Hello,

Our institute measures gases and sea-surface temperature along remote coasts, and we need an aircraft that our own people can build, repair and alter between campaigns. What we want is a hydrogen-electric flying wing, a drone that takes off and lands vertically and cruises on its wing. We and our partner institutes would build twelve a year.

It should carry 8 kg of instruments for five hours, drawing 900 W in cruise. We aim at 22 kg without payload, so 30 kg at take-off. It flies from open ground near sea level, in air of up to 30 °C, with no runway, catapult or net. Allow three minutes of hover per flight, and let it land if the gas is cut off.

Span may be up to 4 m. Taken apart for our van, nothing may be longer than 2.2 m. Our filling station gives hydrogen at 350 bar, and our ground supplies are for a main bus of 44 V nominal, so please keep to both. Anything that needs electric charging between flights must come out by hand, without tools.

We are careful with hydrogen. Leaked gas must be noticed wherever it can gather, on the ground and in flight, and must shut off the supply. One pull from outside must stop the drives and the gas.

We hope to build each aircraft for about €25,000 in parts and labour, tooling included. Instruments are extra.

The building will be done by a general small-series workshop. It machines, cuts, bends and welds metal, works wood, prints, forms and laminates plastics, and assembles circuit boards. It has regular suppliers for castings, mouldings, extrusions, forgings, springs and catalogue parts.

Regards,
Head of field instruments

# The design

**Five hours of gas, three minutes of hover**

Cruise takes 900 W × 5 h = 4.5 kWh. A 12 litre cylinder at 350 bar holds 290 g of hydrogen, which is 9.7 kWh of heat, and at about half efficiency 4.8 kWh at the terminals. That covers cruise at 30 kg with very little over.

Hover is another matter. I expect the loaded aircraft to weigh 345 N with its wiring. On four 660 mm propellers it then draws 153 A at 44 V, or 6.7 kW. Fuel cells for that would be nine 800 W modules at 880 g each, 7.9 kg. Two modules and a 12-cell, 8 Ah battery weigh 3.9 kg, so I take those. With 1.6 kW coming from the cells, three minutes of hover take 0.26 kWh from a pack of 0.35. Without gas the full pack alone hovers for 3.1 minutes. In cruise the cells have 700 W to spare for recharging at 30 kg, and 550 W at 35 kg.

**Lifting a wing without tilting anything**

Separate lifting rotors with a pusher would need a fifth drive, and the lifting rotors would be dead drag for five hours. Tilting rotors put a bearing and an actuator in the path of 160 N of thrust and 6 N m of torque. I fix four rotors to the wings, with their axes along the fuselage, and pitch the whole aircraft: nose up in hover, level in cruise.

Two rotors stand 215 mm above the wing's plane at 740 mm from the centreline, and two 175 mm below it at 1,344 mm. Seen from ahead, neighbouring centres are 719 mm apart, so the discs clear each other by 59 mm. The upper pair runs at 0.82 of the lower pair's thrust, which balances their heights.

Each motor is a direct-drive outrunner with a 100 × 16 mm stator. A lower one needs 3.5 N m in hover against 4 rated, and 6 N m at full power, its peak. Two 6900 bearings carry the shaft. A pylon is an 18 × 1 mm carbon tube: 160 N on 0.175 m is 28 N m, or about 130 MPa.

The aircraft rests on two winglet feet and a belly leg, 43° nose up. Could it rear up on its feet before lifting? At best the lower pair pulls alone, 320 N on a lever of 126 mm about them. That is 40 N m, against some 235 N m of weight. So it must leave on the slant. Full power is 582 N, and 582 × sin 43° = 397 N upward, 15% more than the weight. At 30 °C it is 377 N, or 9%. It also surges forward until it has pitched up, so it needs clear ground ahead. The run must be measured. The autopilot starts the rotors only by radio, from a hand transmitter outside that ground. The modem has a short-range radio for this, since a remote coast may have no mobile network.

**The landing decides the leg**

It lands on its feet and tips forward. The centre of gravity first falls 0.29 m, and 345 N × 0.29 m = 100 J. A rigid leg would pass that on as a blow, so the strut holds a bought gas-sprung oil damper with 36 mm of stroke, rated for 180 J. Its 1.9 kN preload stands above the parked strut load of about 1.5 kN, and its relief at 5.4 kN limits the toe to about 570 N.

The leg is 12 mm 7075 plate, cut by laser, and tapers with its moment. Where it is 25 mm wide it carries 358 N m on 1,250 mm³, or 286 MPa, 57% of yield. With the stroke used up I estimate that the nose dips to 27°, which still leaves the lower propellers about 70 mm off the ground. By then the fall is 0.50 m, or 173 J. A damper for 160 J, with its relief at 4.8 kN, would strike its end; this one has only 4% in hand on my estimate, so a drop test must show that it stops the fall before that. If not, it needs more stroke.

To fold the leg, a gear motor turns an M8 screw that draws the strut's upper end 72 mm along two rails in 22 s. The screw locks itself, so no brake is needed. The drive gives 40 N m at the leg when it is down and about 10 when it is folded, and the leg's weight and drag ask for about 5.

**A swept wing that comes off**

A 3.6 m wing won't go in the van, so each half slides off. The leading edge is swept 25°, and a spar square to the body would leave the wing about 1 m from the centreline. The spars are therefore swept 21°. Straight carbon joiners cross the body, and milled 7075 elbows turn the corner to the stubs that the spars slide on.

The worst case is 320 N on one foot. At the elbow, 1.54 m inboard, that is 493 N m. The 35 × 1.5 mm main joiner takes about four fifths of it by stiffness, or 315 MPa. Just beyond the stub, the main spar's 0.9 mm wall sees about 335 MPa if the skins don't help. Swept stubs also try to twist the joiners, so a 22 × 1 mm carbon tie links the two elbows of each side. I estimate up to 370 MPa in it, and tie, joiner and spar all need a load test. One M5 bolt holds each wing, and its cables plug together as it slides home.

The section is symmetric and 9.6% thick, so apart from the pylons' hardpoints one set of ribs serves both wings, turned over. It has no reflex, so the elevons trim the aircraft at some cost in drag. At 16 m/s an elevon needs about 0.6 N m, and its servo gives 2.

**Skins and ribs for twelve aircraft**

The price settles how the shape is made. Laminated carbon skins would be lighter, but they want a mould for every panel and hours of hand work, twelve times a year. I form body skins and fairings from ASA sheet over simple plugs. Upper and lower body skins share tools, since the body is symmetric too. The wing bends in one direction only, so its skins are 0.6 mm birch ply, cut flat, bent hot over a form and bonded to 5 mm carbon stringers.

Ribs and frames are printed in ASA, in segments with dovetails. No moulding tool pays at this volume, and a printed rib can change between batches. Spars, joiners and longerons are catalogue carbon tube. Aluminium that is bonded to carbon in the elbows and keel plates is anodised against corrosion.

**Where leaked hydrogen goes**

Hydrogen rises, and the highest place changes with attitude. At rest and in hover it is the nose cap, which has six vents. In cruise it is the hatch's crown over the regulator, which has three slots. A leak sensor sits close to each place, and a third ahead of the fuel cells, where all the bay's air passes. Any of them shuts the valve, which also closes without power. The cells draw air through slots at the rear of the hatch and blow it out through a duct bonded to the back. No bulkhead parts gas from electrics, so safety rests on the vents and sensors. Whatever can spark there must be sealed, and the vents tested with a large leak. Which parts those are, from the brushes of the leg's motor to the plugs, has to be worked out.

An arming plug on the back holds the main switch, the converter and the valve on. Pulling it stops all three. Main leads are 25 mm² for the few seconds at 346 A, and each motor feed is 6 mm², fused at 125 A. Blue hoses take hydrogen to the cells and purge gas into the duct.

**Building it, and getting at it**

The wings are built first. Levelled, with the stubs in their spars, they are the jig in which elbows, ties and body ribs are bonded, so each aircraft fits its own wings. The leg, cells, payload tray, cylinder and deck go in before the body is closed from outside. Afterwards the hatch opens the bay. The battery lifts out through its own door, held by two thumb screws. A motor draws out forward on a loop of spare lead until its plug is in the open.

**Check against the request**

- Payload 8 kg: carried, but only at the higher take-off mass.
- Mass 22 kg empty, 30 kg at take-off: missed. 345 N is 35 kg, so about 27 kg empty. Held to 30 kg, it would carry 3 kg. The formed and plywood skins are my trade for price, but by area and thickness they weigh only some 4 kg in all, so carbon ones wouldn't mend it. A weight list must find the 5 kg in structure, drives and wiring too, at more cost. Would 3 kg of instruments do until then?
- Five hours at 900 W: missed at 35 kg, to be tested at 30. The gas covers cruise alone by a few per cent, which hover and recharging can use up, and a fill at 30 °C holds about 5% less. The extra mass works against it too: 900 W × 35/30 is 1,050 W, or 4.6 hours. Nor is it shown that 30 kg will fly on 900 W: the drag has to be worked out, and the cylinder enlarged if the gas falls short.
- Take-off at 30 °C without a runway: 9% margin by calculation, to be tested, with the forward surge.
- Three minutes of hover, and landing without gas: to be tested. A full battery alone gives 3.1 minutes, but a leak soon after take-off finds it partly drained. The autopilot therefore ends the take-off hover with 0.22 kWh left in the pack, after about 1.5 minutes. Without gas that hovers for 2 minutes more, and the landing is allowed 1.5. These sums empty the pack, so its usable charge at 153 A must be measured, and the 0.22 kWh raised to suit.
- Span under 4 m: met, 3.65 m over the lamps.
- Nothing over 2.2 m: met, about 2.0 m for a wing with its winglet.
- 350 bar and 44 V: met, though the fill port lies under the hatch, which has 11 screws.
- Battery out by hand: met, with two thumb screws, two hook-and-loop straps and a plug.
- Leak shut-off and one-pull stop: provided while armed, with a sensor close to both gathering places and one in the air to the cells; to be tested with gas. Missed with the arming plug out, when the sensors have no power. The valve sits behind the regulator, so a leak at the cylinder's neck is noticed but not stopped. The sensors need a buzzer and a small battery of their own, which must also come out by hand, and the valve must move into the cylinder's neck, whose seal still needs testing. One sensor is fed with the autopilot and two by the converter, so it has to be worked out how one battery feeds all three, for how long, and where a hand reaches it. So has a neck valve that still lets gas in from the fill port.
- €25,000: not costed. Formed skins, printed ribs and catalogue tubes serve it, but parts, hours and tooling must be priced before release.

The model that follows doesn't yet have the lighter build, the sealing against sparks, the sensors' own battery and buzzer, or the valve in the neck. The load tests of ties, joiners and spars, the leg's drop test, gas safety, the price, and the tests of take-off run, endurance and landing reserve hold up its release. So does the 5 kg to be saved, unless 3 kg of instruments will do until then.

design.py (build123d, millimetres) builds the pieces and their assembly, and ends with product, the parts list, where each made piece names the folder of its shop programs. Its other words: bodies: what moves as one, the first standing still; joins: how the copies of a body hold; joints: a tree, each at 0 in the pose drawn; stops: copies that meet at the end of a range; loops: pins that close a linkage; couples: gears, screws, belts and cables; cables: drawn only; order: each copy with the way it comes from, and how far; show: about six seconds of the product at work; carries: the load of its use; yearly: how many are made in a year; spec: the ratings, loads, sizes and flows of such a product; drives: what moves each axis; tools: tool points with their payload; balances: it walks, flies, swims or balances. Part 1 of 5:

FILE: design.py
"""VALAQ 360: a hydrogen-electric flying wing on four fixed rotors. It leaves the ground on the slant, hovers nose up, and cruises level.

The airframe's own axes: x to the left wing tip, y aft from the nose, z up from the plane of the wing.
"""

import functools
import math

from build123d import *


def sin(degrees):
    return math.sin(math.radians(degrees))


def cos(degrees):
    return math.cos(math.radians(degrees))


def tan(degrees):
    return math.tan(math.radians(degrees))


# Wing: a symmetric section, so that the right wing's ribs are the left wing's, turned over
ROOT_X, TIP_X = 450, 1800
LEAD_Y, LEAD_SWEEP = 445, 25
TRAIL_Y, TRAIL_SWEEP = 1412, 15
WING_DEPTH = 0.048  # half the thickness, as a share of the chord
WING_BLEND = 0.92
SKIN, POD_SKIN = 0.6, 0.8
WING_SKIN = 0.6
BOND = 0.12  # epoxy between a skin and what lies under it
SEAM = 0.18  # between two skins
SKIN_END = 0.4  # at a wing skin's ends, which are cut square to the sheet
JOINT = 0.15  # between two printed segments

# Body: buttock lines (x, nose, tail, depth above and below the wing's plane, share of the wing's section)
BODY_ROWS = [(0, 48, 1626, 196, 0), (50, 58, 1603, 191, 0.03), (100, 87, 1562, 177, 0.12), (145, 135, 1540, 156, 0.25),
             (180, 201, 1532, 134, 0.38), (210, 282, 1527, 113, 0.5), (238, 377, 1523, 93, 0.61), (265, 463, 1521, 76, 0.7),
             (295, 530, 1520, 63, 0.78), (335, 584, 1520, 53, 0.85), (390, 625, 1523, 46, 0.9)]
BODY_LEAN, BODY_FULLNESS = 0.05, 0.13
POD_X, SHELL_X = 210, 228  # between these the wing roots lap over the pod's shells
LAP_LIFT, LAP_FADE = POD_SKIN + BOND, (265, 390)  # a root skin lies so much further out at its lap, and sinks back between these x
SHELL_SPLICE_Y, SEAM_TAPE = 750, (25, 0.25)  # each shell is formed in two lengths, which are butted and taped from inside
EDGE_LAP, EDGE_SPLICE_Y, TAIL_SPLICE_X, WEDGE_Y = 6, 520, 105, 1510  # strips behind the seam between upper and lower skins; each skin laps so far onto them
STRIP_TIPS = {"cheek": (155, 344), "root nose": (289.5, 342), "root shoulder": (289.5, 655)}  # x and y at which a slanted strip's tips are blunted
CAP_Y = 150
CAP_ROWS = [(160, 1.03, 0), (150, 1, 0), (125, 0.915, -1), (100, 0.815, -4), (75, 0.7, -9), (52, 0.575, -16), (33, 0.445, -23),
            (18, 0.315, -30), (8, 0.195, -36), (2, 0.075, -41)]  # y, scale of the body's section, droop
PROBE_D, PROBE_BORE, PROBE_DROOP = 10, 8, 6
PROBE_Z, PROBE_OUT, PROBE_IN, PROBE_TIP = -41, 215, 174, 25
STATIC_D, STATIC_Z, STATIC_PORT_Z, PROBE_PLUG_L = 1, 135, -161, 6  # four static holes, and the port of their hose
NOSE_VENTS, NOSE_VENT_D = [(8, 12), (12, 32), (12, 56)], 8  # x, y on top of the cap, where leaked gas gathers at rest and in hover
BEACON_Y, BEACON_D, BEACON_STEM = 42, 30, 12
HATCH = [(138, 262, 60), (187, 440, 300), (187, 640, 400), (154, 790, 300), (154, 1338, 60)]  # half width, y, corner radius
HATCH_LAP, HATCH_GAP, HATCH_SEAT_GAP = 12, 0.5, 0.2
HATCH_SCREW_X, HATCH_SCREW_DY = {"front": 134, "middle": 158, "main": 133, "rear": 131}, 3
RIM_SCREWS, RIM_NUT, SEAL_W, SEAL_T = [(0, 268), (148, 1030), (-148, 1030)], (11, 5), 10, 0.75  # screws that draw the hatch onto its seal between the frames
VENT_W, VENT_L, VENT_PITCH = 8, 95, 14  # air slots in the hatch, over the fuel cells' lids and behind all electrics
INLET_X, INLET_Y, INLET_COUNT = 60, 1165, 11
CROWN_VENT_L, CROWN_VENT_Y, CROWN_VENT_COUNT = 50, 752, 3  # over the regulator, where leaked gas gathers in cruise
DOOR = (224, 116, 24)  # in the hatch, over the battery: width, length, corner radius
OUTLET = [(68, 1405, 15), (70, 1504, 20), (0, 1530, 120)]  # half width, y, corner radius
RELIEF_AT, HOSE_D = (-180, 830), 6  # where the relief hose leaves the back
DRAIN_Y, DRAIN_D = (1575, 1621), 6  # the belly's lowest places at rest and in hover
BELLY_SLOT = [(8, 835), (8, 945), (18, 965), (18, 1256)]  # half width and y of the leg's way through the belly

# Spars and joiners. A joiner is a straight carbon tube; a milled elbow at each end holds the carbon stub that a spar slides on
SPAR_SWEEP = 21
MAIN_Y, MAIN_D, MAIN_JOINER_D, MAIN_REACH = 910, 37, 35, 170
REAR_Y, REAR_D, REAR_JOINER_D, REAR_REACH = 1200, 24, 22, 130
JOINER_WALL, JOINER_CHAMFER = 1.5, 0.8
ELBOW_X, ELBOW_R, ELBOW_SEAT, ELBOW_LEDGE, TUBE_START = 260, 40, 4.5, 2, 5  # the seats' floors and the tubes' ends lie so far from the corner
ELBOWS = {"main": (MAIN_JOINER_D, 39, 11, 46), "rear": (REAR_JOINER_D, 26, 7.5, 36)}  # tube, across flats, chamfer, length of an arm
TIE_D, TIE_WALL, TIE_CHAMFER, TIE_INSET = 22, 1, 0.5, 12  # a carbon tube from elbow to elbow, inboard of their corners, keeps the swept stubs from turning the joiners
TIE_WAY, TIE_SEAT, TIE_BOSS_D = {"main": 1, "rear": -1}, 30, 25.5  # it leaves the main elbow aft and the rear one forward, each by a round boss
TIE_FOOT_W, TIE_FOOT_H, TIE_FILLET = 26, 6.5, 7.5  # the foot of that boss
TUBE_PLAY = 0.2
SLEEVE_L = 24
LOCK_S, LOCK_ARM = 45, 28  # the wing bolt: along the main spar from the root, and behind it
LOCK_L, LOCK_W, LOCK_TOP, LOCK_BOTTOM = 14, 10, 37, -14
TONGUE_W, TONGUE_T, TONGUE_PLAY, TONGUE_HEAD = 12, 2, 0.4, (6, 9, 12)  # its head: length, and reach forward and aft
CABLE_DY, CABLE_D, CONNECTOR_D = 62, 22, 34  # the cable way behind the main spar

# Carbon tubes under the wing's skins, and a web that closes the elevon's bay
STRINGERS = {"Front": (0.25, TIP_X - 1.5), "Second": (0.375, TIP_X - 1.5), "Third": (0.5, TIP_X - 1.5), "Rear": (0.615, TIP_X - 1.5), "Short": (0.73, 976)}  # share of the chord, and x of the outer end
STRINGER_D, NOSE_TUBE_D, STRINGER_WALL, STRINGER_PAD = 5, 10, 0.5, 13
COVE_WEB_V, COVE_WEB_T = -17.5, 1

# Lattice ribs: x of the inner face, thickness, and y at the end of each segment; in segments that the printer takes
RIBS = {"root": (ROOT_X + 0.3, 4, (850, 1050, 1250, 1460)), "upper": (752, 3, (862, 1058, 1262, 1470)), "middle": (970, 3, (1063, 1268, 1475)),
        "lower": (1356, 3, (1140, 1290, 1460, 1625)), "tip": (TIP_X - 6, 6, (1480, 1672, 1860))}
STRUT_W, PYLON_STRUT_W, ROOT_STRUT_W, KEEL_STRUT_W = 3.5, 6.5, 7, 6  # wider where a rib takes a rotor's thrust or the wing's twist, and where a frame takes the leg
SOCKET_WALL, HARDPOINT_HOLES = 4, {"upper": [(893, -13, 26), (979, 4, 34)], "lower": [(1168, -12, 20)]}  # y, z, diameter
SOCKET_FLOOR, GUSSET_L, GUSSET_END = 3, 50, 12  # a socket's floor runs on to the far skin as a gusset, which takes the motor's torque
ROOT_POST_W = 30  # a root rib is solid above and below its rear spar
COLLAR_L, COLLAR_WALL = 12, 2
DOVETAIL_L = 8

# Lattice frames and longerons
FRAME_Y = {"front": 340, "middle": 620, "main": 790, "rear": 1265}
FRAME_T, FRAME_HALF, FRAME_BOSS, NOSE_FRAME_HALF = 8, 205, 14, 108  # a frame is as thick as FRAME_T only at its inserts
WEB_T, LIGHT_WEB_T, LEG_FRAMES = 4, 3, ("main", "rear")  # the frames that carry the leg, and the others
KEEL_PLATE_T = 1.5  # a plate on each of those frames leads the rails' load up to the longerons; halves as x, z, corner radius
KEEL_PLATES = {"main": [(36, -168, 40), (108, -120, 40), (156, -42, 20), (156, -14, 12), (124, -14, 12), (124, -50, 4)],
               "rear": [(30, -159, 40), (126, -119, 20), (156, -42, 20), (156, -14, 12), (124, -14, 12), (111, -62, 20), (111, -113, 9)]}
SADDLE_W, SADDLE_LUG, SADDLE_GAP, CAP_EAR_T, PAYLOAD_Z = 25, 14, 1, 6, -10
NUT_SLOT, NUT_SLOT_Z = (7.3, 3.5), -5.5
PAYLOAD_HALF, PAYLOAD_INSET = 140, 7  # the tray passes the hatch's opening; its screws stand so far inside its edges and the longerons
LONGERON_X, LONGERON_Z, LONGERON_D = 140, -30, 20
SPLICE_X, KEEL_SPLICE_Z = 180, -140
DECK_Z, DECK_SCREW_X, DECK_FRAMES = 90, 110, ("front", "middle")
TANK_D, TANK_L, TANK_Y, TANK_Z, TANK_PAD = 196, 532, 195, -15, 3  # 12 litres at 350 bar
STRAP_W, STRAP_T, STRAP_SCREW_X, STRAP_DY, STRAP_EAR = 20, 1, 113, 15, 122
STRAP_RISE, STRAP_PINCH, STRAP_GAP = 4, 1, 2  # from its ears up to the centre of its arch; how far it is drawn into the foam; what is left under its ears for setting
STRAP_Z = TANK_Z - STRAP_RISE - STRAP_PINCH
YOKE_SCREW, YOKE_T, YOKE_SLOT = (112, -27), 2, 22  # x, z
YOKE_FOOT, YOKE_FLANGE = -45, 16
MAST_X, MAST_TOP, MAST_W = 40, 186, (20, 12)  # the yoke's arm that holds a leak sensor under the crown

# Winglets: flat plates on the tip ribs, each with a foot to stand on and a spike
WINGLET_CORE, WINGLET_FACE = 3, 0.4
WINGLET_T = WINGLET_CORE + 2 * WINGLET_FACE
FOOT_Y, FOOT_Z, FOOT_R, FOOT_HOLE = 1897, -16, 45, (1905, -4, 8)
WINGLET = [(1255, -14, 8), (1400, -37, 300), (1860, -35, 0), (1941, -16, 0), (1957, 620, 6), (1941, 620, 6), (1901, 346, 16), (1665, 343, 30)]  # y, z, corner radius
WINGLET_SCREWS = [(1385, 16), (1385, -16), (1580, 14), (1580, -14), (1790, 0), (1842, 0)]
WINGLET_WINDOW = [(1278, -8, 3), (1400, -26, 100), (1765, -25, 8), (1765, 35, 20), (1810, 80, 20), (1915, 80, 8), (1915, 260, 20), (1885, 333, 8), (1669, 333, 20)]  # the core's hollow
WINGLET_POSTS, WINGLET_POST_W, WINGLET_PAD = (1385, 1480, 1580, 1675, 1800), 8, 26
SHOE_W, SHOE_PROUD, SHOE_ARC = 12, 1, (-140, -8)  # the metal edge that a foot stands on
SPIKE_STRIP, SPIKE_STRIP_END = (470, 10, 0.8), (1949, 612)  # bonded on both faces, so that the ply bears a knock
LAMP_Y, LAMP_D, LAMP_H, LAMP_STEM = (1340, 1462), 44, 20, 10

# Rotors: x, y of the motor's base, distance from the wing's plane, and y where the pylon's tube meets that plane
ROTORS = {"upper": (740, 645, 215, 936), "lower": (1344, 946, 175, 1215)}
PYLON_ROWS = {"upper": [(12, 834, 1075, 42), (45, 806, 1024, 38), (80, 777, 969, 35), (110, 750, 921, 34), (135, 720, 884, 36), (157, 688, 850, 43), (192, 664, 801, 60)],
              "lower": [(6, 1104, 1384, 42), (35, 1085, 1333, 38), (65, 1062, 1279, 36), (90, 1037, 1233, 36), (110, 1008, 1196, 41), (130, 976, 1160, 51), (155, 961, 1112, 60)]}  # height, nose, tail, thickness
NACELLE_D, NACELLE_WALL, NACELLE_LAP = 112, 0.9, 21
NACELLE_TAIL = [(12.3, 56), (50, 53), (100, 45), (150, 34), (192, 21), (216, 10), (224, 0)]  # y from the motor's base, radius
PYLON_TUBE_D, PYLON_TUBE_START, PYLON_SLEEVE_L = 18, 16, 95
PYLON_TUBE_END = {"upper": -10, "lower": 14}  # along the tube from the wing's plane
SKIRT_L, SKIRT_D = 12, 109
POST_SPACING, POST_D, POST_L, POST_FLANGE, POST_BOSS, HEAT_GAP = (52, 22), 8, 13, (12, 1.5), 13, 1  # a motor is bolted to four metal posts, clear of the plastic
MOUNT_SPOKE, MOUNT_BRIDGE = (5, 16), 13  # the bridge joins the posts' bosses to the sleeve, and takes the rotor's tilting moment
GROMMET, GROMMET_AFT, GROMMET_LEAN = (18, 12.2, 24), 47, 45  # for the motor's lead, in the skin's slot behind the pylon's tube
NACELLE_INLET = [(185, 27, 3.5), (197, 3, 8), (235, 3, 3.5), (235, 27, 3.5)]  # cooling air enters on top of the tail: y from the motor's base, z from its axis, corner radius
PYLON_NOTCH = (30, 8)  # at the trailing edge's foot
SPINNER = [(73, 55.7), (95, 54), (125, 47.5), (155, 37), (180, 23), (194, 11), (199, 0)]  # z from the motor's base, radius
SPINNER_WALL, SPINNER_SCREW_Z, BLADE_NOTCH = 0.8, 58, 30
VANE_ANGLES, VANE_T, VANE_R = (30, 70, 110, 150), 1.6, 44  # in the ring between bell and spinner; they throw the cooling air out
PROP_D, PROP_Z, PROP_HUB_D, PROP_HUB_T, PROP_PCD, PROP_PLATE_T = 660, 66, 34, 12, 23, 2  # two blades
BLADE = [(10, 22, 9, 0), (50, 25, 8, 16), (90, 45, 7, 25), (130, 55, 5.8, 19), (170, 54, 4.8, 14.5), (210, 49, 4, 12), (250, 41, 3.2, 10), (290, 31, 2.5, 8.5),
         (PROP_D / 2, 14, 1.6, 7.5)]  # radius, chord, thickness, and the angle of 11 inches of pitch

# Outrunner motors
MOTOR_R = NACELLE_D / 2
BASE_T, TUBE_D, STATOR_SEAT_D = 3.5, 28, 26
SHAFT_D, BEARING_D, BEARING_W, BEARING_Z, RING_D = 10, 22, 6, (8, 42), 13.5  # two 6900 bearings; RING_D bears on their inner rings only
STATOR_D, STATOR_Z, STATOR_H, STATOR_TEETH, MAGNET_COUNT, AIR_GAP = 100, 28, 16, 24, 28, 0.5
BELL_Z, BELL_WALL, WEB_Z, COLLAR = (5, 63), 1, (50, 53), (15, 3)
SPOKE_COUNT, SPOKE_W, WINDOW_R, WINDOW_CORNER = 6, 7, (20, 51), 4.5
POST_WINDOW_R = 35  # the base's windows begin further out beside its screws
RETAINER_T = 2
CONTROLLER, CONTROLLER_AFT = (38, 18, 66), 26
BRACKET_Y, BRACKET_T, BRACKET_L, BRACKET_FOOT, BRACKET_SCREW_R = 16, 1.5, 90, 16, 30

# Elevons
ELEVON_X, ELEVON_CHORD, ELEVON_R, ELEVON_SKIN = (1052, 1650), 130, 15.5, 0.6
ELEVON_THROW = 25
HINGE_D, HINGE_BUSH_D = 10, 12
COVE = 7  # the wing's skins end so far ahead of the hinge
ELEVON_SKIN_L, ELEVON_RIB_T, ELEVON_RIB_U = 608, 3, (0, 200, 400)  # u runs along the hinge, v aft, w up

# The elevon's drive inside the wing
SERVO_RIB_U, HINGE_RIB_X, TORQUE_TUBE_U = (-7.3, -1.3), (1656, 1660), (-22, 634)
SERVO_V, SERVO_CASE, SERVO_HOLES, SERVO_TAB_T, SERVO_OFFSET = -62, (40, 20), (48, 10), 2.5, 10  # a standard servo
CRANK_U, CRANK_L, CRANK_R, CRANK_HUB, CRANK_PIN_Z, BALL_L, PUSHROD_L = -7.8, 15, 9.5, 16, 4.5, 7, 45
ARM_T, BALL_FOOT = 5, (7, 1.2)
COVER, COVER_AT, COVER_SCREWS, COVER_LEDGE = (70, 80, 1), (-50, -74), (58, 68), 5  # the servo's cover in the upper skin; its middle as (u, v)

# Leg: pivot, strut pin and carriage pin as (y, z)
LEG_PIVOT, LEG_PIN, CARRIAGE_PIN = (1220, -160), (1192, -244), (950, -160)
LEG_T, LEG_FOLD = 12, 60
LEG_BACK = [(1237, -172), (1212, -255), (1170, -404), (1127, -524), (1069, -668), (1002, -815), (918, -975)]
LEG_FRONT = [(1200, -166), (1173, -250), (1167, -310), (1148, -391), (1110, -502), (1054, -646), (990, -794), (904, -962)]
TOE_EYE, TOE_Y, TOE_R, TOE_WALL = (903, -974), 872, 16, 8
LEG_BUSH_D, LEG_BUSH_FLANGE, PIN_D, PIN_PLAY, PIN_HEAD, CLIP_GROOVE = 12, 14, 8, 0.05, (12, 2), (6, 0.8)
RETAINING = 0.03  # the play of a seat that is bonded with retaining compound
STRUT_BOX, STRUT_WALL, STRUT_END, STRUT_FORK, STRUT_FORK_L = 25, 1.5, 11, LEG_T + 2, 84

# The shock absorber in the strut; lengths run from the carriage's pin
SHOCK_D, SHOCK_L, SHOCK_FLANGE, SHOCK_STROKE, SHOCK_ROD_D, SHOCK_PIN_D = 21.9, 108, 2, 36, 12, 4
SHOCK_GLAND, SHOCK_PISTON, SHOCK_PIN_L = 12, (17, 6), 24
CLEVIS_W, CLEVIS_H, CLEVIS_L, CLEVIS_THROAT = 21.4, 18, 22, 13

# The leg's drive: a gear motor turns a self-locking screw, which runs the strut's upper pin along two rails
RAIL_X, RAIL_T, RAIL_TOP, RAIL_FOOT, RAIL_TONGUE = 13, 2, -112, -173, (-152, -128)
RAIL_CHIN_Z, RAIL_SOLE_Y = -180, 940  # under the slot's end; ahead of this y the rails are bonded to the belly, which takes the landing's push
SLIDE_H, SLIDE_END, SLIDE_R, SLIDE_FLANGE, SLIDE_PLAY = 12, 12, 3, (16, 2), 0.1  # a bronze bar on each side carries both pins, and runs in the rail's slot
RAIL_BLOCK, RAIL_BLOCK_Y = 12, (1150, 1248)
SCREW_Z, SCREW_Y, SCREW_D, SCREW_PITCH, SCREW_L = -132, 1001, 8, 1.25, 141
GUIDE_PIN_Y = 914
BARREL, BARREL_Y, MAGNET_Y = 20, (938, 960), 949
THRUST_Y, THRUST_T, THRUST_H, THRUST_SCREW = 972, 12, 25, 8.5
GEAR_MOTOR_Y, GEAR_MOTOR_D, GEAR_MOTOR_PCD, MOTOR_PLATE_T, MOTOR_PILOT_D = 1007.5, 25, 17, 6, 7.2
SET_SCREW_Z, THRUST_BUSH_L = 3, 4.5
REED_REACH = 4  # a limit switch closes so far ahead of the magnet; it is slid to its place before it is bonded

# Equipment
DECK_T, DECK_HALF, DECK_Y = 3, 117, (330, 630)
BOARD, BOARD_Y, BOARD_HOLES, BOARD_SPACER = (136, 148, 2), 541, (126, 138), 10
BOARD_PLUGS = {"plus": (0, 17), "minus": (0, 41), "upper left": (47, 59), "lower left": (21, 59), "lower right": (-21, 59), "upper right": (-47, 59),
               "backup": (50, -59), "avionics": (50, -41), "servos": (50, -23), "auxiliary": (50, -5)}
AVIONICS = {"Autopilot": ((44, 94, 28), (93, 465)), "Modem": ((40, 80, 18), (-93, 465)), "Airspeed sensor": ((22, 30, 12), (-62, 365)),
            "Leg driver": ((30, 42, 12), (-93, 575))}  # size, and x, y on the deck
DAMPER_T, ANTENNA_D, ANTENNA_Y = 3, 60, 370
LEAK_SENSOR, LEAK_SENSOR_Z, INTAKE_SENSOR_Y = (26, 36, 16), 45, 1084  # on the nose frame, and under the payload tray ahead of the fuel cells
BATTERY, BATTERY_Y, BATTERY_STRAP = (170, 46, 130), 893, (20, 1.5, 44)  # 12 cells of 8 Ah, on edge on the payload tray's front; straps: width, thickness, spacing
BATTERY_PLUG, BATTERY_PINS, BATTERY_PLUG_X, BALANCE_SOCKET, LEAD_PITCH = (30, 46, 20), (16, 40, 14), 52, (36, 6, 8), 22
STOP_H, STOP_T, STOP_PLAY, STOP_CHEEK, STOP_FOOT, STOP_SCREWS = 90, 4, 0.3, (20, 1.6), (9, 8), 34  # one at each end of the battery
POWER_UNITS = {"Converter": ((56, 110, 32), (40, 96)), "Main switch": ((50, 80, 20), (38, 68))}  # size, and screws' spacing
CONVERTER_AT, SWITCH_Z = (-98, 985), 49  # under the payload tray, and up the left battery stop
CELL, CELL_X, CELL_Y, CELL_MOUNTS, MOUNT_D, MOUNT_H = (100, 140, 196), 55, 1240, (70, 110), 12, 8  # 800 W each
CELL_TRAY_T, FILTER = 1.5, (92, 152, 5)
DUCT = [(0, 92, -68, 68), (260, 68, 123, 286)]  # distance behind the fuel cells, half width, floor, roof; the skin cuts it off
DUCT_WALL, DUCT_FLANGE, DUCT_BAR, DUCT_EAR = 1.2, (204, 150, 2), 24, (26, 8)  # the bar closes the gap between the fuel cells; the ears sit on the longerons
DUCT_LIP, PURGE_AT, PURGE_D = (5, 2.2), (40, 84), 4  # the lip is bonded under the skin, round the outlet; x, z of the purge hoses
GASKET_T, GASKET_SQUEEZE = 3, 1
ARMING_AT, ARMING_D, ARMING_HOLE = (125, 1385), 22, 22.25
PAYLOAD_T = 4
WING_PLUG_L, WING_SPIGOT = 26, (29, 12, 2)  # diameter, length, lead-in

REST_ANGLE = 43  # nose up, on both feet and the toe
REST_HEIGHT = FOOT_Y * sin(REST_ANGLE) - FOOT_Z * cos(REST_ANGLE) + FOOT_R
TOE = (TOE_Y, (TOE_R - REST_HEIGHT + TOE_Y * sin(REST_ANGLE)) / cos(REST_ANGLE))

SPAR_WAY, SPAR_AFT = Vector(cos(SPAR_SWEEP), sin(SPAR_SWEEP), 0), Vector(-sin(SPAR_SWEEP), cos(SPAR_SWEEP), 0)
HINGE = Plane((ELEVON_X[0], TRAIL_Y + ELEVON_X[0] * tan(TRAIL_SWEEP) - ELEVON_CHORD, 0), x_dir=(cos(TRAIL_SWEEP), sin(TRAIL_SWEEP), 0), z_dir=(0, 0, 1))
ELEVON_DEPTH = ELEVON_CHORD * cos(TRAIL_SWEEP)
STRUT_L = math.dist(LEG_PIN, CARRIAGE_PIN)
PITCH = {3: 0.5, 4: 0.7}
BASE = (Align.CENTER, Align.CENTER, Align.MIN)
HANG = (Align.CENTER, Align.CENTER, Align.MAX)


# ---------------------------------------------------------------- lines and lofts

def rod(at, way, d, start, end):
    """A cylinder on the line through at, from start to end along way."""
    way = Vector(way).normalized()
    return Solid.make_cylinder(d / 2, end - start, Plane(Vector(at) + way * start, z_dir=way))


def block(xs, ys, zs):
    return Solid.make_box(abs(xs[1] - xs[0]), abs(ys[1] - ys[0]), abs(zs[1] - zs[0]), Plane((min(xs), min(ys), min(zs))))


def rounded(corners):
    """A face through corners (x, y) or (x, y, radius), whichever way round they run."""
    points, ends, edges = [Vector(c[0], c[1]) for c in corners], [], []
    for k, p in enumerate(points):
        radius = corners[k][2] if len(corners[k]) > 2 else 0
        back, on = (points[k - 1] - p).normalized(), (points[(k + 1) % len(points)] - p).normalized()
        half = back.get_angle(on) / 2
        ends.append((p + back * (radius / tan(half)), p + on * (radius / tan(half))))
        if radius:
            edges.append(Edge.make_three_point_arc(ends[k][0], p + (back + on).normalized() * (radius / sin(half) - radius), ends[k][1]))
    edges += [Edge.make_line(ends[k - 1][1], ends[k][0]) for k in range(len(points))]
    face = Face(Wire(edges))
    return face if face.normal_at().Z > 0 else -face


def disc(x, y, d):
    return Face(Wire.make_circle(d / 2, Plane((x, y, 0))))


def turned(profile):
    """A piece of revolution about z, from the (radius, z) corners of its half section."""
    with BuildPart() as piece:
        with BuildSketch(Plane.XZ):
            Polygon(*profile, align=None)
        revolve(axis=Axis.Z)
    return piece.part


def tapped(at, way, d, thread, hole):
    """What a blind tapped hole takes away: the thread, and the tap drill's hole beyond it."""
    return rod(at, way, d, 0, thread).fuse(rod(at, way, d - PITCH[d], 0, hole))


def both_sides(half):
    """An outline from its half on +x."""
    return [*half, *((-x, *rest) for x, *rest in half[::-1] if x)]


def lead(x):
    return LEAD_Y + x * tan(LEAD_SWEEP)


def trail(x):
    return TRAIL_Y + x * tan(TRAIL_SWEEP)


def spar_y(root_y, x):
    return root_y + (x - ROOT_X) * tan(SPAR_SWEEP)


def fullness(s, blend):
    """A section's depth at the share s of its chord: the body's oval, blended with a four-digit NACA section."""
    oval = 2 * math.sqrt(max(s * (1 - s), 0)) * (1 + (1 - blend) * (BODY_LEAN * (1 - 2 * s) + BODY_FULLNESS * (1 - 2 * s) ** 2))
    foil = 10 * (0.2969 * math.sqrt(max(s, 0)) - 0.126 * s - 0.3516 * s ** 2 + 0.2843 * s ** 3 - 0.1036 * s ** 4)
    return (1 - blend) * oval + blend * foil


def wing_row(x):
    return x, lead(x), trail(x), WING_DEPTH * (trail(x) - lead(x)), WING_BLEND


def wing_depth(x, y):
    _, nose, tail, depth, blend = wing_row(x)
    return depth * fullness((y - nose) / (tail - nose), blend)


BODY = tuple(sorted({(side * x, *rest) for x, *rest in (*BODY_ROWS, wing_row(ROOT_X), wing_row(ROOT_X + 60)) for side in (1, -1)}))
WING = (wing_row(ROOT_X - 20), wing_row(TIP_X + 20))


def curves(rows, offset, lift=0):
    """The upper outline of each row, moved out from the surface by offset, and by lift more at a wing root's lap."""
    shares = [(1 - cos(k * 9)) / 2 for k in range(21)]
    net = [[Vector(x, nose + (tail - nose) * s, depth * fullness(s, blend) * (0 < s < 1)) for s in shares] for x, nose, tail, depth, blend in rows]
    out = []
    for i, row in enumerate(net):
        points, raised = [], offset + lift * min(max((LAP_FADE[1] - abs(row[0].X)) / (LAP_FADE[1] - LAP_FADE[0]), 0), 1)
        for k, p in enumerate(row):
            across = net[min(i + 1, len(net) - 1)][k] - net[max(i - 1, 0)][k]
            along = row[k + 1] - row[k - 1] if 0 < k < 20 else Vector(0, 0, -1 if k else 1)
            normal = across.cross(along).normalized()
            points.append(p + Vector(0, normal.Y, normal.Z) * (raised / (1 - normal.X ** 2)))
        ends = [Vector(0, 0, points[1].Z), Vector(0, 0, -points[-2].Z)]
        if rows is WING:  # its skins run straight to the trailing edge
            run = (row[-1] - row[-3]) * (points[-3].Z / row[-3].Z)
            points[-2:], ends[1] = [points[-3] + run], run * 0.8
        out.append(Edge.make_spline(points, ends, parameters=list(range(len(points))), scale=False))
    return out


@functools.cache
def skin(rows, offset=BOND, wall=SKIN, lift=0):
    """The upper skin over these rows."""
    pairs = zip(curves(rows, offset, lift), curves(rows, offset + wall, lift))
    return Solid.make_loft([Wire([b, Edge.make_line(b @ 1, a @ 1), a, Edge.make_line(a @ 0, b @ 0)]) for a, b in pairs], ruled=len(rows) == 2)


@functools.cache
def room(rows, lift=0):
    """All that lies between the upper and the lower skin."""
    return Solid.make_loft([Wire([c, c.mirror(Plane.XY)]) for c in curves(rows, 0, lift)], ruled=len(rows) == 2)


def meets(solid, origin, way):
    """Where a ray leaves the solid: the point, and the surface's normal there."""
    origin, way = Vector(origin), Vector(way)
    return max(solid.find_intersection_points(Axis(origin, way)), key=lambda hit: (hit[0] - origin).dot(way))


def lattice(outer, inner, strut=STRUT_W):
    """The rounded openings of a truss that zigzags between two rows of nodes."""
    nodes = [inner[0], *(pair[k % 2] for k, pair in enumerate(zip(outer, inner))), (outer, inner)[len(outer) % 2][-1]]
    faces = []
    for corners in zip(nodes, nodes[1:], nodes[2:]):
        a, b, c = (Vector(*p) for p in corners)
        sides = (b - c).length, (c - a).length, (a - b).length
        centre, radius = (a * sides[0] + b * sides[1] + c * sides[2]) / sum(sides), (b - a).cross(c - a).length / sum(sides)
        left = radius - strut / 2
        if left > 2.5:
            faces.append(rounded([(p.X, p.Y, min(0.4 * left, 7)) for p in (centre + (q - centre) * (left / radius) for q in (a, b, c))]))
    return faces


def dovetail(at, neck):
    """A splice line's way round a dovetail, as (along, across, corner radius)."""
    return [(0, at - neck / 2, 1), (DOVETAIL_L, at - neck / 2 - 3, 1), (DOVETAIL_L, at + neck / 2 + 3, 1), (0, at + neck / 2, 1)]


def region(corners):
    """A segment's share of a rib or frame, less its half of the glue line."""
    return Face(rounded(corners).outer_wire().offset_2d(-JOINT / 2, kind=Kind.INTERSECTION))


# ---------------------------------------------------------------- skins

def hatch_outline(inset):
    outline = rounded(both_sides(HATCH))
    return Face(outline.outer_wire().offset_2d(-inset)) if inset else outline


def vents():
    with BuildSketch() as slots:
        with Locations(*[(side * INLET_X, INLET_Y + k * VENT_PITCH) for side in (1, -1) for k in range(INLET_COUNT)]):
            SlotOverall(VENT_L, VENT_W)
        with Locations(*[(0, CROWN_VENT_Y + k * VENT_PITCH) for k in range(CROWN_VENT_COUNT)]):
            SlotOverall(CROWN_VENT_L, VENT_W)
    return slots.faces()


def door_outline(inset):
    width, length, radius = DOOR
    return rounded(both_sides([(width / 2 - inset, BATTERY_Y + side * (length / 2 - inset), radius - inset) for side in (-1, 1)]))


def outlet():
    return rounded(both_sides(OUTLET))


def belly_slot():
    return rounded(both_sides([(x, y, 4) for x, y in BELLY_SLOT]))


def body_seat(x, y, offset=0):
    """The tangent plane of the body's back, so far above the room inside."""
    point, normal = meets(room(BODY), (x, y, 0), (0, 0, 1))
    return Plane(point + normal * offset, z_dir=normal)


def arming_seat():
    return body_seat(*ARMING_AT, POD_SKIN + 2 * BOND)


HATCH_UNDERSIDE = BOND + POD_SKIN + HATCH_GAP
DOOR_UNDERSIDE = HATCH_UNDERSIDE + SKIN + HATCH_GAP


def hatch_seat(frame, side):
    return body_seat(side * HATCH_SCREW_X[frame], FRAME_Y[frame] + HATCH_SCREW_DY, HATCH_UNDERSIDE)


def rim_seats():
    return [body_seat(x, y, HATCH_UNDERSIDE) for x, y in RIM_SCREWS]


def door_seats():
    return [body_seat(side * (DOOR[0] - HATCH_LAP) / 2, BATTERY_Y, DOOR_UNDERSIDE) for side in (1, -1)]


def door_holes():
    return [(seat, 4) for seat in door_seats()]


def upper_shell_holes(front=False):
    """Each with its seat and its diameter."""
    holes = [(arming_seat(), ARMING_HOLE), (body_seat(*RELIEF_AT), HOSE_D + 0.3), *((seat, 3.4) for seat in rim_seats())]
    return [(seat, d) for seat, d in holes if (seat.origin.Y < SHELL_SPLICE_Y) == front]


def lower_shell_holes():
    return [(body_seat(0, y), DRAIN_D) for y in DRAIN_Y]


def hatch_holes():
    return [(seat, 4) for seat in (*(hatch_seat(frame, side) for frame in FRAME_Y for side in (1, -1)), *rim_seats(), *door_seats())]


def bores(holes):
    return [rod(seat.origin, seat.z_dir, d, -5, 4) for seat, d in holes]


FRONT_SHELL_Y, REAR_SHELL_Y = (CAP_Y + SEAM / 2, SHELL_SPLICE_Y - SEAM / 2), (SHELL_SPLICE_Y + SEAM / 2, 2000)


def body_shell(ys, openings=(), holes=()):
    with BuildPart() as shell:
        add(skin(BODY, BOND, POD_SKIN))
        add(block((-SHELL_X, SHELL_X), ys, (SEAM / 2, 300)), mode=Mode.INTERSECT)
        if openings:
            extrude(openings, 300, dir=(0, 0, 1), mode=Mode.SUBTRACT)
            add(bores(holes), mode=Mode.SUBTRACT)
    return shell.part


def make_upper_front_shell():
    return body_shell(FRONT_SHELL_Y, [hatch_outline(HATCH_LAP)], upper_shell_holes(front=True))


def make_upper_shell():
    return body_shell(REAR_SHELL_Y, [hatch_outline(HATCH_LAP), outlet()], upper_shell_holes())


def make_lower_front_shell():
    """From the upper front shell's tool, and fitted upside down."""
    return body_shell(FRONT_SHELL_Y)


def make_lower_shell():
    """From the upper shell's tool, and fitted upside down."""
    return body_shell(REAR_SHELL_Y, [belly_slot()], lower_shell_holes())


def seam_tape(start, end):
    """Under the butt between two lengths of a shell, from one x to another."""
    width, thickness = SEAM_TAPE
    with BuildPart() as tape:
        add(skin(BODY, -thickness, thickness))
        add(block((start, end), (SHELL_SPLICE_Y - width / 2, SHELL_SPLICE_Y + width / 2), (0, 300)), mode=Mode.INTERSECT)
    return tape.part


def make_belly_tape():
    return seam_tape(-SHELL_X, SHELL_X)


def make_shoulder_tape(side):
    opening = hatch_outline(HATCH_LAP) & block((0, SHELL_X), (SHELL_SPLICE_Y - SEAM_TAPE[0] / 2, SHELL_SPLICE_Y), (-1, 1))
    return seam_tape(side * math.ceil(opening.bounding_box().max.X), side * SHELL_X)


@functools.cache
def make_root_skin_a():
    """The left upper wing root and, upside down, the right lower one."""
    with BuildPart() as shell:
        add(skin(BODY, lift=LAP_LIFT))
        add(block((POD_X, ROOT_X - SEAM / 2), (0, 2000), (SEAM / 2, 300)), mode=Mode.INTERSECT)
    return shell.part


def make_root_skin_b():
    return mirrored(make_root_skin_a())


@functools.cache
def seam_slice(lift):
    """The room inside, as far above and below the wing's plane as the edge strips reach."""
    return room(BODY, lift) & block((-TAIL_SPLICE_X - 10, ROOT_X), (CAP_Y - 10, 2000), (-EDGE_LAP, EDGE_LAP))


def edge_strip(lift, xs, ys, inward):
    """It follows the skins' seam between xs and ys; its back is the line of its rims, moved inward."""
    rim = seam_slice(lift).faces().filter_by(Plane.XY).sort_by(Axis.Z)[-1]
    with BuildPart() as backing:
        add(seam_slice(lift))
        add(block(xs, ys, (-20, 20)), mode=Mode.INTERSECT)
        extrude(Pos(*inward) * rim, 20, both=True, mode=Mode.SUBTRACT)
    return backing.part


ROOT_STRIP_X = (SHELL_X + JOINT, RIBS["root"][0] - RIBS["root"][1] - 0.8)


def make_cheek_strip():
    x, y = STRIP_TIPS["cheek"]
    return edge_strip(0, (x, SHELL_X - JOINT), (CAP_Y + WEB_T / 2 + JOINT, y), (-1.2, 0.4))


def make_tail_strip():
    return edge_strip(0, (-TAIL_SPLICE_X, TAIL_SPLICE_X), (CELL_Y, 2000), (0, -1.5))


def make_tail_corner_strip():
    return edge_strip(0, (TAIL_SPLICE_X + JOINT, SHELL_X - JOINT), (CELL_Y, 2000), (-0.4, -1.2))


def make_root_nose_strip():
    x, y = STRIP_TIPS["root nose"]
    return edge_strip(LAP_LIFT, (ROOT_STRIP_X[0], x), (y, EDGE_SPLICE_Y), (-1.2, 0.4))


def make_root_shoulder_strip():
    x, y = STRIP_TIPS["root shoulder"]
    return edge_strip(LAP_LIFT, (x, ROOT_STRIP_X[1]), (EDGE_SPLICE_Y + JOINT, y), (-0.7, 1.1))


def make_root_tail_wedge():
    """Fills a wing root's sharp trailing edge."""
    with BuildPart() as wedge:
        add(room(BODY, LAP_LIFT))
        add(block(ROOT_STRIP_X, (WEDGE_Y, 2000), (-20, 20)), mode=Mode.INTERSECT)
    return wedge.part


def make_hatch():
    with BuildPart() as hatch:
        add(skin(BODY, HATCH_UNDERSIDE))
        extrude(hatch_outline(0), 300, dir=(0, 0, 1), mode=Mode.INTERSECT)
        extrude([*vents(), door_outline(HATCH_LAP)], 300, dir=(0, 0, 1), mode=Mode.SUBTRACT)
        add(bores(hatch_holes()), mode=Mode.SUBTRACT)
    return hatch.part


def seal(under, outline, seats):
    """At its free thickness; the lid squeezes it by a third."""
    margin = (HATCH_LAP - SEAL_W) / 2
    with BuildPart() as tape:
        add(skin(BODY, under - HATCH_GAP, SEAL_T))
        extrude(outline(margin), 300, dir=(0, 0, 1), mode=Mode.INTERSECT)
        extrude(outline(margin + SEAL_W), 300, dir=(0, 0, 1), mode=Mode.SUBTRACT)
        add(bores((seat, 4) for seat in seats), mode=Mode.SUBTRACT)
    return tape.part


def make_hatch_seal():
    return seal(HATCH_UNDERSIDE, hatch_outline, rim_seats())


def make_door_seal():
    return seal(DOOR_UNDERSIDE, door_outline, door_seats())


def make_battery_door():
    """Two thumb screws hold it; the battery lifts straight out under it."""
    with BuildPart() as door:
        add(skin(BODY, DOOR_UNDERSIDE))
        extrude(door_outline(0), 300, dir=(0, 0, 1), mode=Mode.INTERSECT)
        add(bores(door_holes()), mode=Mode.SUBTRACT)
    return door.part


@functools.cache
def cap_body(offset):
    """The nose: the body's section at the cap's rim, tapering and drooping forward."""
    rim = [meets(room(BODY), (0, CAP_Y, 0), (3 * cos(a), 0, 2 * sin(a)))[0] for a in range(0, 360, 15)]
    outward = [Vector(0, -1, 0).cross(rim[(k + 1) % 24] - rim[k - 1]).normalized() * -1 for k in range(24)]
    mean = sum(math.hypot(p.X, p.Z) for p in rim) / 24
    wires = []
    for k, (y, size, droop) in enumerate(CAP_ROWS):
        before, after = CAP_ROWS[max(k - 1, 0)], CAP_ROWS[min(k + 1, len(CAP_ROWS) - 1)]
        lean = math.degrees(math.atan2((before[1] - after[1]) * mean, before[0] - after[0]))
        points = [Vector(p.X * size, y - offset * sin(lean), p.Z * size + droop) + n * (offset * cos(lean)) for p, n in zip(rim, outward)]
        wires.append(Wire([Edge.make_spline(points, periodic=True, parameters=list(range(25)))]))
    return Solid.make_loft(wires)


PROBE = Plane((0, 0, PROBE_Z), x_dir=(1, 0, 0), z_dir=(0, -cos(PROBE_DROOP), -sin(PROBE_DROOP)))


def beacon_seat():
    point, normal = meets(cap_body(BOND + POD_SKIN), (0, BEACON_Y, PROBE_Z), (0, 0, -1))
    return Plane(point, z_dir=normal)


def nose_cap_holes():
    hits = [meets(cap_body(BOND + POD_SKIN), (side * x, y, PROBE_Z), (0, 0, 1)) for x, y in NOSE_VENTS for side in (1, -1)]
    return [(beacon_seat(), BEACON_STEM + 0.3), *((Plane(point, z_dir=normal), NOSE_VENT_D) for point, normal in hits)]


def make_nose_cap():
    with BuildPart() as cap:
        add(cap_body(BOND + POD_SKIN))
        add(block((-200, 200), (-10, CAP_Y - SEAM / 2), (-200, 200)), mode=Mode.INTERSECT)
        add(cap_body(BOND), mode=Mode.SUBTRACT)
        add(rod(PROBE.origin, PROBE.z_dir, PROBE_D + 0.3, -8, 5), mode=Mode.SUBTRACT)
        add(bores(nose_cap_holes()), mode=Mode.SUBTRACT)
    return cap.part


def elevon_bay():
    """The elevon's cut-out in a wing skin."""
    inner = [HINGE.from_local_coords((-1.5, v, 0)) for v in (200, -COVE)]
    x = ELEVON_X[1] + 5
    y = inner[1].Y + (x - inner[1].X) * tan(TRAIL_SWEEP)
    return rounded([(inner[0].X, inner[0].Y), (inner[1].X, inner[1].Y, 3.5), (x, y, 3.5), (x, y + 220)])


def pylon_line(which):
    """The pylon's tube: where it meets the wing's plane, and its way from there to the motor, on the +z side."""
    x, y, height, foot = ROTORS[which]
    return Vector(x, foot, 0), Vector(0, y - foot, height).normalized()


def pylon_exit(which):
    """The y at which a pylon's tube leaves the skin."""
    foot, way = pylon_line(which)
    return foot.Y + wing_depth(foot.X, foot.Y - 45) * way.Y / way.Z


def pylon_slot(which):
    """The way through the skin for a pylon's tube and cable."""
    x, y = ROTORS[which][0], pylon_exit(which)
    return rounded([(x + side * half, y + dy, half - 2) for side, half, dy in ((1, 13, -30), (1, 7.8, 72), (-1, 7.8, 72), (-1, 13, -30))])


LOCK_AT = Vector(ROOT_X, MAIN_Y, 0) + SPAR_WAY * LOCK_S + SPAR_AFT * LOCK_ARM


@functools.cache
def cover_seat():
    """The plane of the left servo's cover, under the skin's lowest point there: x along the hinge."""
    middle = HINGE.from_local_coords(COVER_AT)
    normal = meets(room(WING), middle, (0, 0, 1))[1]
    half = [size / 2 + COVER_LEDGE for size in COVER[:2]]
    corners = [meets(room(WING), middle + HINGE.x_dir * (a * half[0]) + HINGE.y_dir * (b * half[1]), (0, 0, 1))[0] for a in (1, -1) for b in (1, -1)]
    height = min((corner - middle).dot(normal) for corner in corners) / normal.Z
    return Plane(middle + Vector(0, 0, height), x_dir=HINGE.x_dir - normal * HINGE.x_dir.dot(normal), z_dir=normal)


def cover_opening():
    return HINGE * Pos(*COVER_AT) * rounded(both_sides([(COVER[0] / 2 + 0.6, side * (COVER[1] / 2 + 0.6), 6) for side in (-1, 1)]))


def wing_openings(which):
    access = [disc(LOCK_AT.X, LOCK_AT.Y, 10), cover_opening()] if which == "upper" else []
    return [elevon_bay(), pylon_slot(which), *access]


@functools.cache
def wing_skin(which):
    with BuildPart() as panel:
        add(skin(WING, BOND, WING_SKIN))
        add(block((ROOT_X + SKIN_END, TIP_X - SKIN_END), (0, 2000), (SEAM / 2, 100)), mode=Mode.INTERSECT)
        extrude(rounded([(WING[0][0], 0), (WING[1][0], 0), *((x, tail - 0.6) for x, _, tail, _, _ in WING[::-1])]), 100, dir=(0, 0, 1), mode=Mode.INTERSECT)
        extrude(wing_openings(which), 100, dir=(0, 0, 1), mode=Mode.SUBTRACT)
    return panel.part


def mirrored(shape, plane=Plane.YZ):
    with BuildPart() as other:
        add(shape)
        mirror(about=plane, mode=Mode.REPLACE)
    return other.part


def make_left_upper_skin():
    return wing_skin("upper")


def make_right_upper_skin():
    return mirrored(wing_skin("upper"))


def make_left_lower_skin():
    """From the right upper skin's form, and fitted upside down."""
    return mirrored(wing_skin("lower"))


def make_right_lower_skin():
    """From the left upper skin's form, and fitted upside down."""
    return wing_skin("lower")


def winglet_outline():
    """Drawn flat: x is aft and y is up."""
    with BuildSketch() as outline:
        add(rounded(WINGLET))
        with Locations((FOOT_Y, FOOT_Z)):
            Circle(FOOT_R - SHOE_PROUD)
        with Locations(FOOT_HOLE[:2]):
            Circle(FOOT_HOLE[2] / 2, mode=Mode.SUBTRACT)
        with Locations(*WINGLET_SCREWS):
            Circle(2.25, mode=Mode.SUBTRACT)
        with Locations(*[(y, 0) for y in LAMP_Y]):
            Circle(LAMP_STEM / 2 + 0.1, mode=Mode.SUBTRACT)
    return outline.face()


def shoe_outline(play=0):
    with BuildSketch() as shoe:
        with Locations((FOOT_Y, FOOT_Z)):
            Circle(FOOT_R + play)
            Circle(FOOT_R - SHOE_W - play, mode=Mode.SUBTRACT)
        angles = (SHOE_ARC[0] - 2 * play, sum(SHOE_ARC) / 2, SHOE_ARC[1] + 2 * play)
        add(rounded([(FOOT_Y, FOOT_Z), *((FOOT_Y + 2 * FOOT_R * cos(a), FOOT_Z + 2 * FOOT_R * sin(a)) for a in angles)]), mode=Mode.INTERSECT)
    return shoe.face()


def make_winglet():
    with BuildSketch() as hollow:
        add(rounded(WINGLET_WINDOW))
        with Locations(*[(y, 0) for y in WINGLET_POSTS]):
            Rectangle(WINGLET_POST_W, 800, mode=Mode.SUBTRACT)
        with Locations(*[(y, 0) for y, z in WINGLET_SCREWS if z > 0]):
            Rectangle(WINGLET_PAD, 2 * WINGLET_PAD, mode=Mode.SUBTRACT)
        with Locations(*[(y, -WINGLET_PAD / 2) for y in LAMP_Y]):
            RectangleRounded(WINGLET_PAD + 4, 2 * WINGLET_PAD, 6, mode=Mode.SUBTRACT)
    with BuildPart() as core:
        with BuildSketch():
            add(winglet_outline())
            add([*hollow.faces(), shoe_outline(BOND)], mode=Mode.SUBTRACT)
        extrude(amount=WINGLET_CORE)
    return core.part


def make_winglet_face():
    with BuildPart() as face:
        extrude(winglet_outline(), WINGLET_FACE, dir=(0, 0, 1))
    return face.part


def make_foot_shoe():
    with BuildPart() as shoe:
        extrude(shoe_outline(), WINGLET_CORE, dir=(0, 0, 1))
    return shoe.part

# ---------------------------------------------------------------- pylons and nacelles

def ogive(profile, wall=0, lead=0):
    """A solid of revolution about z through (z, radius) points, the last on the axis; with wall, the room inside; lead runs it on as a cylinder."""
    points = [Vector(r, 0, z) for z, r in profile]
    ways = [Vector(0, 0, 1), *((b - a).normalized() for a, b in zip(points, points[2:])), Vector(-1, 0, 0)]
    points = [p + Vector(-w.Z, 0, w.X) * wall for p, w in zip(points, ways)]
    foot = [Vector(r, 0, points[0].Z - lead) for r in (0, points[0].X)[:1 + bool(lead)]]
    outline = Wire([Edge.make_spline(points, [ways[0], ways[-1]]), *Wire.make_polygon([points[-1], *foot, points[0]], close=False).edges()])
    return Solid.revolve(Face(outline), 360, Axis.Z)


def pylon_frame(which):
    """A nacelle's own axes on the left wing's +z side: z aft from the motor's base, y away from the wing."""
    x, y, height, _ = ROTORS[which]
    return Plane((x, y, height), x_dir=(-1, 0, 0), z_dir=(0, 1, 0))


def pylon_body(which, offset=0):
    """The inside of a pylon, or what lies offset beyond it: x aft from the motor's base, y away from the wing."""
    _, base, height, _ = ROTORS[which]
    net, wires = [], []
    for h, nose, tail, thick in PYLON_ROWS[which]:
        shares = [(1 - cos(a)) / 2 for a in range(0, 181, 18)]
        side = [Vector(nose - base + (tail - nose) * s, h - height, thick / 2 * fullness(s, 0.7) * (0 < s < 1)) for s in shares]
        net.append([*side[::-1], *(Vector(p.X, p.Y, -p.Z) for p in side[1:-1])])
    for i, ring in enumerate(net):
        normals = [(net[min(i + 1, len(net) - 1)][k] - net[max(i - 1, 0)][k]).cross(ring[(k + 1) % 20] - ring[k - 1]).normalized() for k in range(20)]
        points = [p + Vector(n.X, 0, n.Z) * (offset / (1 - n.Y ** 2)) for p, n in zip(ring, normals)]
        wires.append(Wire([Edge.make_spline(points, periodic=True, parameters=list(range(21)))]))
    return Solid.make_loft(wires)


@functools.cache
def nacelle_body(which, offset=0):
    return ogive(NACELLE_TAIL, NACELLE_WALL - offset, lead=6).rotate(Axis.Y, 90).fuse(pylon_body(which, offset))


@functools.cache
def pylon_foot(which, side):
    """What is cut off a fairing so that it stands on the wing; side is +1 toward the tip."""
    x, base, height, _ = ROTORS[which]
    _, nose, tail, _ = PYLON_ROWS[which][0]
    body, points = pylon_body(which, NACELLE_WALL / 2), []
    for y in range(nose - 26, tail + 20, 15):
        rays = [Axis((y + dy - base, wing_depth(x, y) + 1 - height, 0), (0, 0, 1)) for dy in (-14, 14)]
        halves = [max([hit[0].Z for hit in body.find_intersection_points(ray)], default=0) for ray in rays]
        points.append(Vector(y - base, max(wing_depth(x + side * half, y) for half in halves) + WING_SKIN + 2 * BOND - height))
    curve = Edge.make_spline(points)
    foot = Face(Wire([curve, *Wire.make_polygon([curve @ 1, ((curve @ 1).X, -height - 12), ((curve @ 0).X, -height - 12), curve @ 0], close=False).edges()]))
    level = wing_depth(x, PYLON_ROWS[which][1][2])
    heel = meets(body, (PYLON_ROWS[which][1][1] + 50 - base, level - height, 0.01), (1, 0, 0))[0]
    notch = rounded([(heel.X + dx, heel.Y + dy, 3.5) for dx, dy in ((-PYLON_NOTCH[0], -20), (-PYLON_NOTCH[0], PYLON_NOTCH[1]), (12, PYLON_NOTCH[1]), (12, -20))])
    return (foot if foot.normal_at().Z > 0 else -foot).fuse(notch).face()


def nacelle_inlet(which):
    return rounded([(y, z if which == "upper" else -z, r) for y, z, r in NACELLE_INLET])


@functools.cache
def fairing(which, side):
    """Half of a nacelle and its pylon, open toward -z."""
    with BuildPart() as half:
        add(nacelle_body(which, NACELLE_WALL))
        add(block((NACELLE_TAIL[0][0], 500), (-250, 60), (SEAM / 2, 60)), mode=Mode.INTERSECT)
        add(nacelle_body(which), mode=Mode.SUBTRACT)
        extrude([pylon_foot(which, side), nacelle_inlet(which)], 60, dir=(0, 0, 1), mode=Mode.SUBTRACT)
    return half.part


def make_left_upper_outer_fairing():
    return fairing("upper", 1)


def make_left_upper_inner_fairing():
    return mirrored(fairing("upper", -1), Plane.XZ)


def make_right_upper_outer_fairing():
    return mirrored(fairing("upper", 1), Plane.XZ)


def make_right_upper_inner_fairing():
    return fairing("upper", -1)


def make_left_lower_outer_fairing():
    return mirrored(fairing("lower", 1), Plane.XZ)


def make_left_lower_inner_fairing():
    return fairing("lower", -1)


def make_right_lower_outer_fairing():
    return fairing("lower", 1)


def make_right_lower_inner_fairing():
    return mirrored(fairing("lower", -1), Plane.XZ)


def pylon_way(which):
    """From the motor's base down the pylon's tube, in the nacelle's own axes."""
    return pylon_frame(which).to_local_coords(pylon_line(which)[0]).normalized()


def motor_mount(which):
    """A pilot for the motor's base, bosses for its posts, a lap for the fairing, and a sleeve for the pylon's tube."""
    way, spigot_r, lap_r = pylon_way(which), SKIRT_D / 2 - 0.2, MOTOR_R - NACELLE_WALL - BOND
    with BuildPart() as mount:
        with BuildSketch(Plane.XZ):
            Polygon((spigot_r - 2.5, HEAT_GAP), (spigot_r - 0.5, HEAT_GAP), (spigot_r, HEAT_GAP + 0.5), (spigot_r, SKIRT_L), (lap_r, SKIRT_L + 1), (lap_r - 0.2, NACELLE_LAP), (lap_r - 2, NACELLE_LAP),
                    (spigot_r - 2.5, SKIRT_L), align=None)
        revolve(axis=Axis.Z)
        with BuildSketch():  # spokes from the spigot to the sleeve; the outer half stays open for the controller
            with PolarLocations(spigot_r / 2 - 0.5, 3, 180, 180, endpoint=True):
                Rectangle(spigot_r - 1, MOUNT_SPOKE[0])
        extrude(amount=MOUNT_SPOKE[1])
        with BuildSketch() as bosses:
            with GridLocations(POST_SPACING[0], 0, 2, 1):
                Rectangle(POST_BOSS, POST_SPACING[1] + POST_BOSS)
            chamfer(bosses.vertices(), 0.3 * POST_BOSS)
            Rectangle(POST_SPACING[0], MOUNT_BRIDGE)
        extrude(amount=POST_L)
        with BuildSketch(Plane.YZ):  # a web under the sleeve
            Polygon((0, 0), (8 - spigot_r, (8 - spigot_r) * way.Z / way.Y), (8 - spigot_r, NACELLE_LAP + 7), (1 - spigot_r, NACELLE_LAP), (1 - spigot_r, 0), align=None)
        extrude(amount=1.5, both=True)
        with BuildSketch(Plane(way * -15, x_dir=(1, 0, 0), z_dir=way)):
            RegularPolygon(PYLON_TUBE_D / 2 + 2.3, 8, major_radius=False, rotation=22.5)
        extrude(amount=PYLON_SLEEVE_L + 15)
        add(rod((0, 0, 0), way, PYLON_TUBE_D + TUBE_PLAY, PYLON_TUBE_START, 400), mode=Mode.SUBTRACT)
        with GridLocations(*POST_SPACING, 2, 2):
            Cylinder((POST_D + TUBE_PLAY) / 2, POST_L, align=BASE, mode=Mode.SUBTRACT)
        split(bisect_by=Plane.XY.offset(HEAT_GAP))
    return mount.part


POST = [(2, 0), (POST_D / 2 - 0.3, 0), (POST_D / 2, 0.3), (POST_D / 2, POST_L), (POST_FLANGE[0] / 2, POST_L), (POST_FLANGE[0] / 2, POST_L + POST_FLANGE[1]), (2, POST_L + POST_FLANGE[1])]


def make_motor_post():
    """The motor's base is clamped on its end, metal on metal; the thrust presses its flange onto the back of the mount."""
    return turned(POST)


def make_upper_motor_mount():
    return motor_mount("upper")


def make_lower_motor_mount():
    return motor_mount("lower")


# ---------------------------------------------------------------- spars, ribs and frames

def tube(outer, bore, length):
    with BuildPart() as piece:
        Cylinder(outer / 2, length, align=BASE)
        Cylinder(bore / 2, length, align=BASE, mode=Mode.SUBTRACT)
    return piece.part


def spar_frame(root_y):
    """On a spar's axis at the wing's root: z along the spar, x up."""
    return Plane((ROOT_X, root_y, 0), x_dir=(0, 0, 1), z_dir=SPAR_WAY)


def spar_length(d):
    return round((TIP_X - ROOT_X - d / 2 * sin(SPAR_SWEEP)) / cos(SPAR_SWEEP)) - 1


def make_main_spar():
    return tube(MAIN_D, MAIN_JOINER_D + TUBE_PLAY, spar_length(MAIN_D))


def make_rear_spar():
    return tube(REAR_D, REAR_JOINER_D + TUBE_PLAY, spar_length(REAR_D))


def make_main_sleeve():
    return tube(MAIN_D, MAIN_JOINER_D + TUBE_PLAY, SLEEVE_L)


def make_rear_sleeve():
    return tube(REAR_D, REAR_JOINER_D + TUBE_PLAY, SLEEVE_L)


def pylon_tube_length(which):
    _, y, height, foot = ROTORS[which]
    return math.floor(math.hypot(foot - y, height) - PYLON_TUBE_START - PYLON_TUBE_END[which] - BOND)


def make_upper_pylon_tube():
    return tube(PYLON_TUBE_D, PYLON_TUBE_D - 2, pylon_tube_length("upper"))


def make_lower_pylon_tube():
    return tube(PYLON_TUBE_D, PYLON_TUBE_D - 2, pylon_tube_length("lower"))


JOINER_L = 2 * (ELBOW_X - TUBE_START)
STUB_START = TUBE_START - (ROOT_X - ELBOW_X) / cos(SPAR_SWEEP)  # along its spar, from the wing's root
STUB_L = {"main": round(MAIN_REACH - STUB_START), "rear": round(REAR_REACH - STUB_START)}
TIE_FLOOR = {name: flats / 2 + 1 for name, (_, flats, _, _) in ELBOWS.items()}  # from a joiner's axis to the floor of the tie's seat
TIE_L = math.floor(REAR_Y - MAIN_Y - sum(TIE_FLOOR.values())) - 1


def joiner_tube(d, length, wall=JOINER_WALL, lead_in=JOINER_CHAMFER):
    with BuildPart() as piece:
        add(tube(d, d - 2 * wall, length))
        chamfer([edge for edge in piece.edges().filter_by(GeomType.CIRCLE) if abs(edge.radius - d / 2) < 0.01], lead_in)
    return piece.part


def make_main_joiner():
    return joiner_tube(MAIN_JOINER_D, JOINER_L)


def make_rear_joiner():
    return joiner_tube(REAR_JOINER_D, JOINER_L)


def make_main_stub():
    return joiner_tube(MAIN_JOINER_D, STUB_L["main"])


def make_rear_stub():
    return joiner_tube(REAR_JOINER_D, STUB_L["rear"])


def make_elbow_tie():
    return joiner_tube(TIE_D, TIE_L, TIE_WALL, TIE_CHAMFER)


def elbow_outline(name, inset=0, run=0):
    """In plan, with its corner at the origin and the joiner's arm along -x; run carries the arms on past their ends."""
    _, flats, _, length = ELBOWS[name]
    side, half, end = TIE_WAY[name], flats / 2 - inset, length + run
    stub = [SPAR_WAY * end + SPAR_AFT * (way * half) for way in (-side, side)]
    outer, inner = (way * (TIE_FOOT_W / 2 - inset) - TIE_INSET for way in (1, -1))
    tip = side * (TIE_FLOOR[name] + TIE_SEAT + run)
    return rounded([(-end, side * half), (-end, -side * half), (side * half * tan(SPAR_SWEEP / 2), -side * half, ELBOW_R + side * half), *((p.X, p.Y) for p in stub),
                    (outer, outer * tan(SPAR_SWEEP) + side * half / cos(SPAR_SWEEP), TIE_FILLET + inset), (outer, tip), (inner, tip), (inner, side * half, TIE_FILLET + inset)])
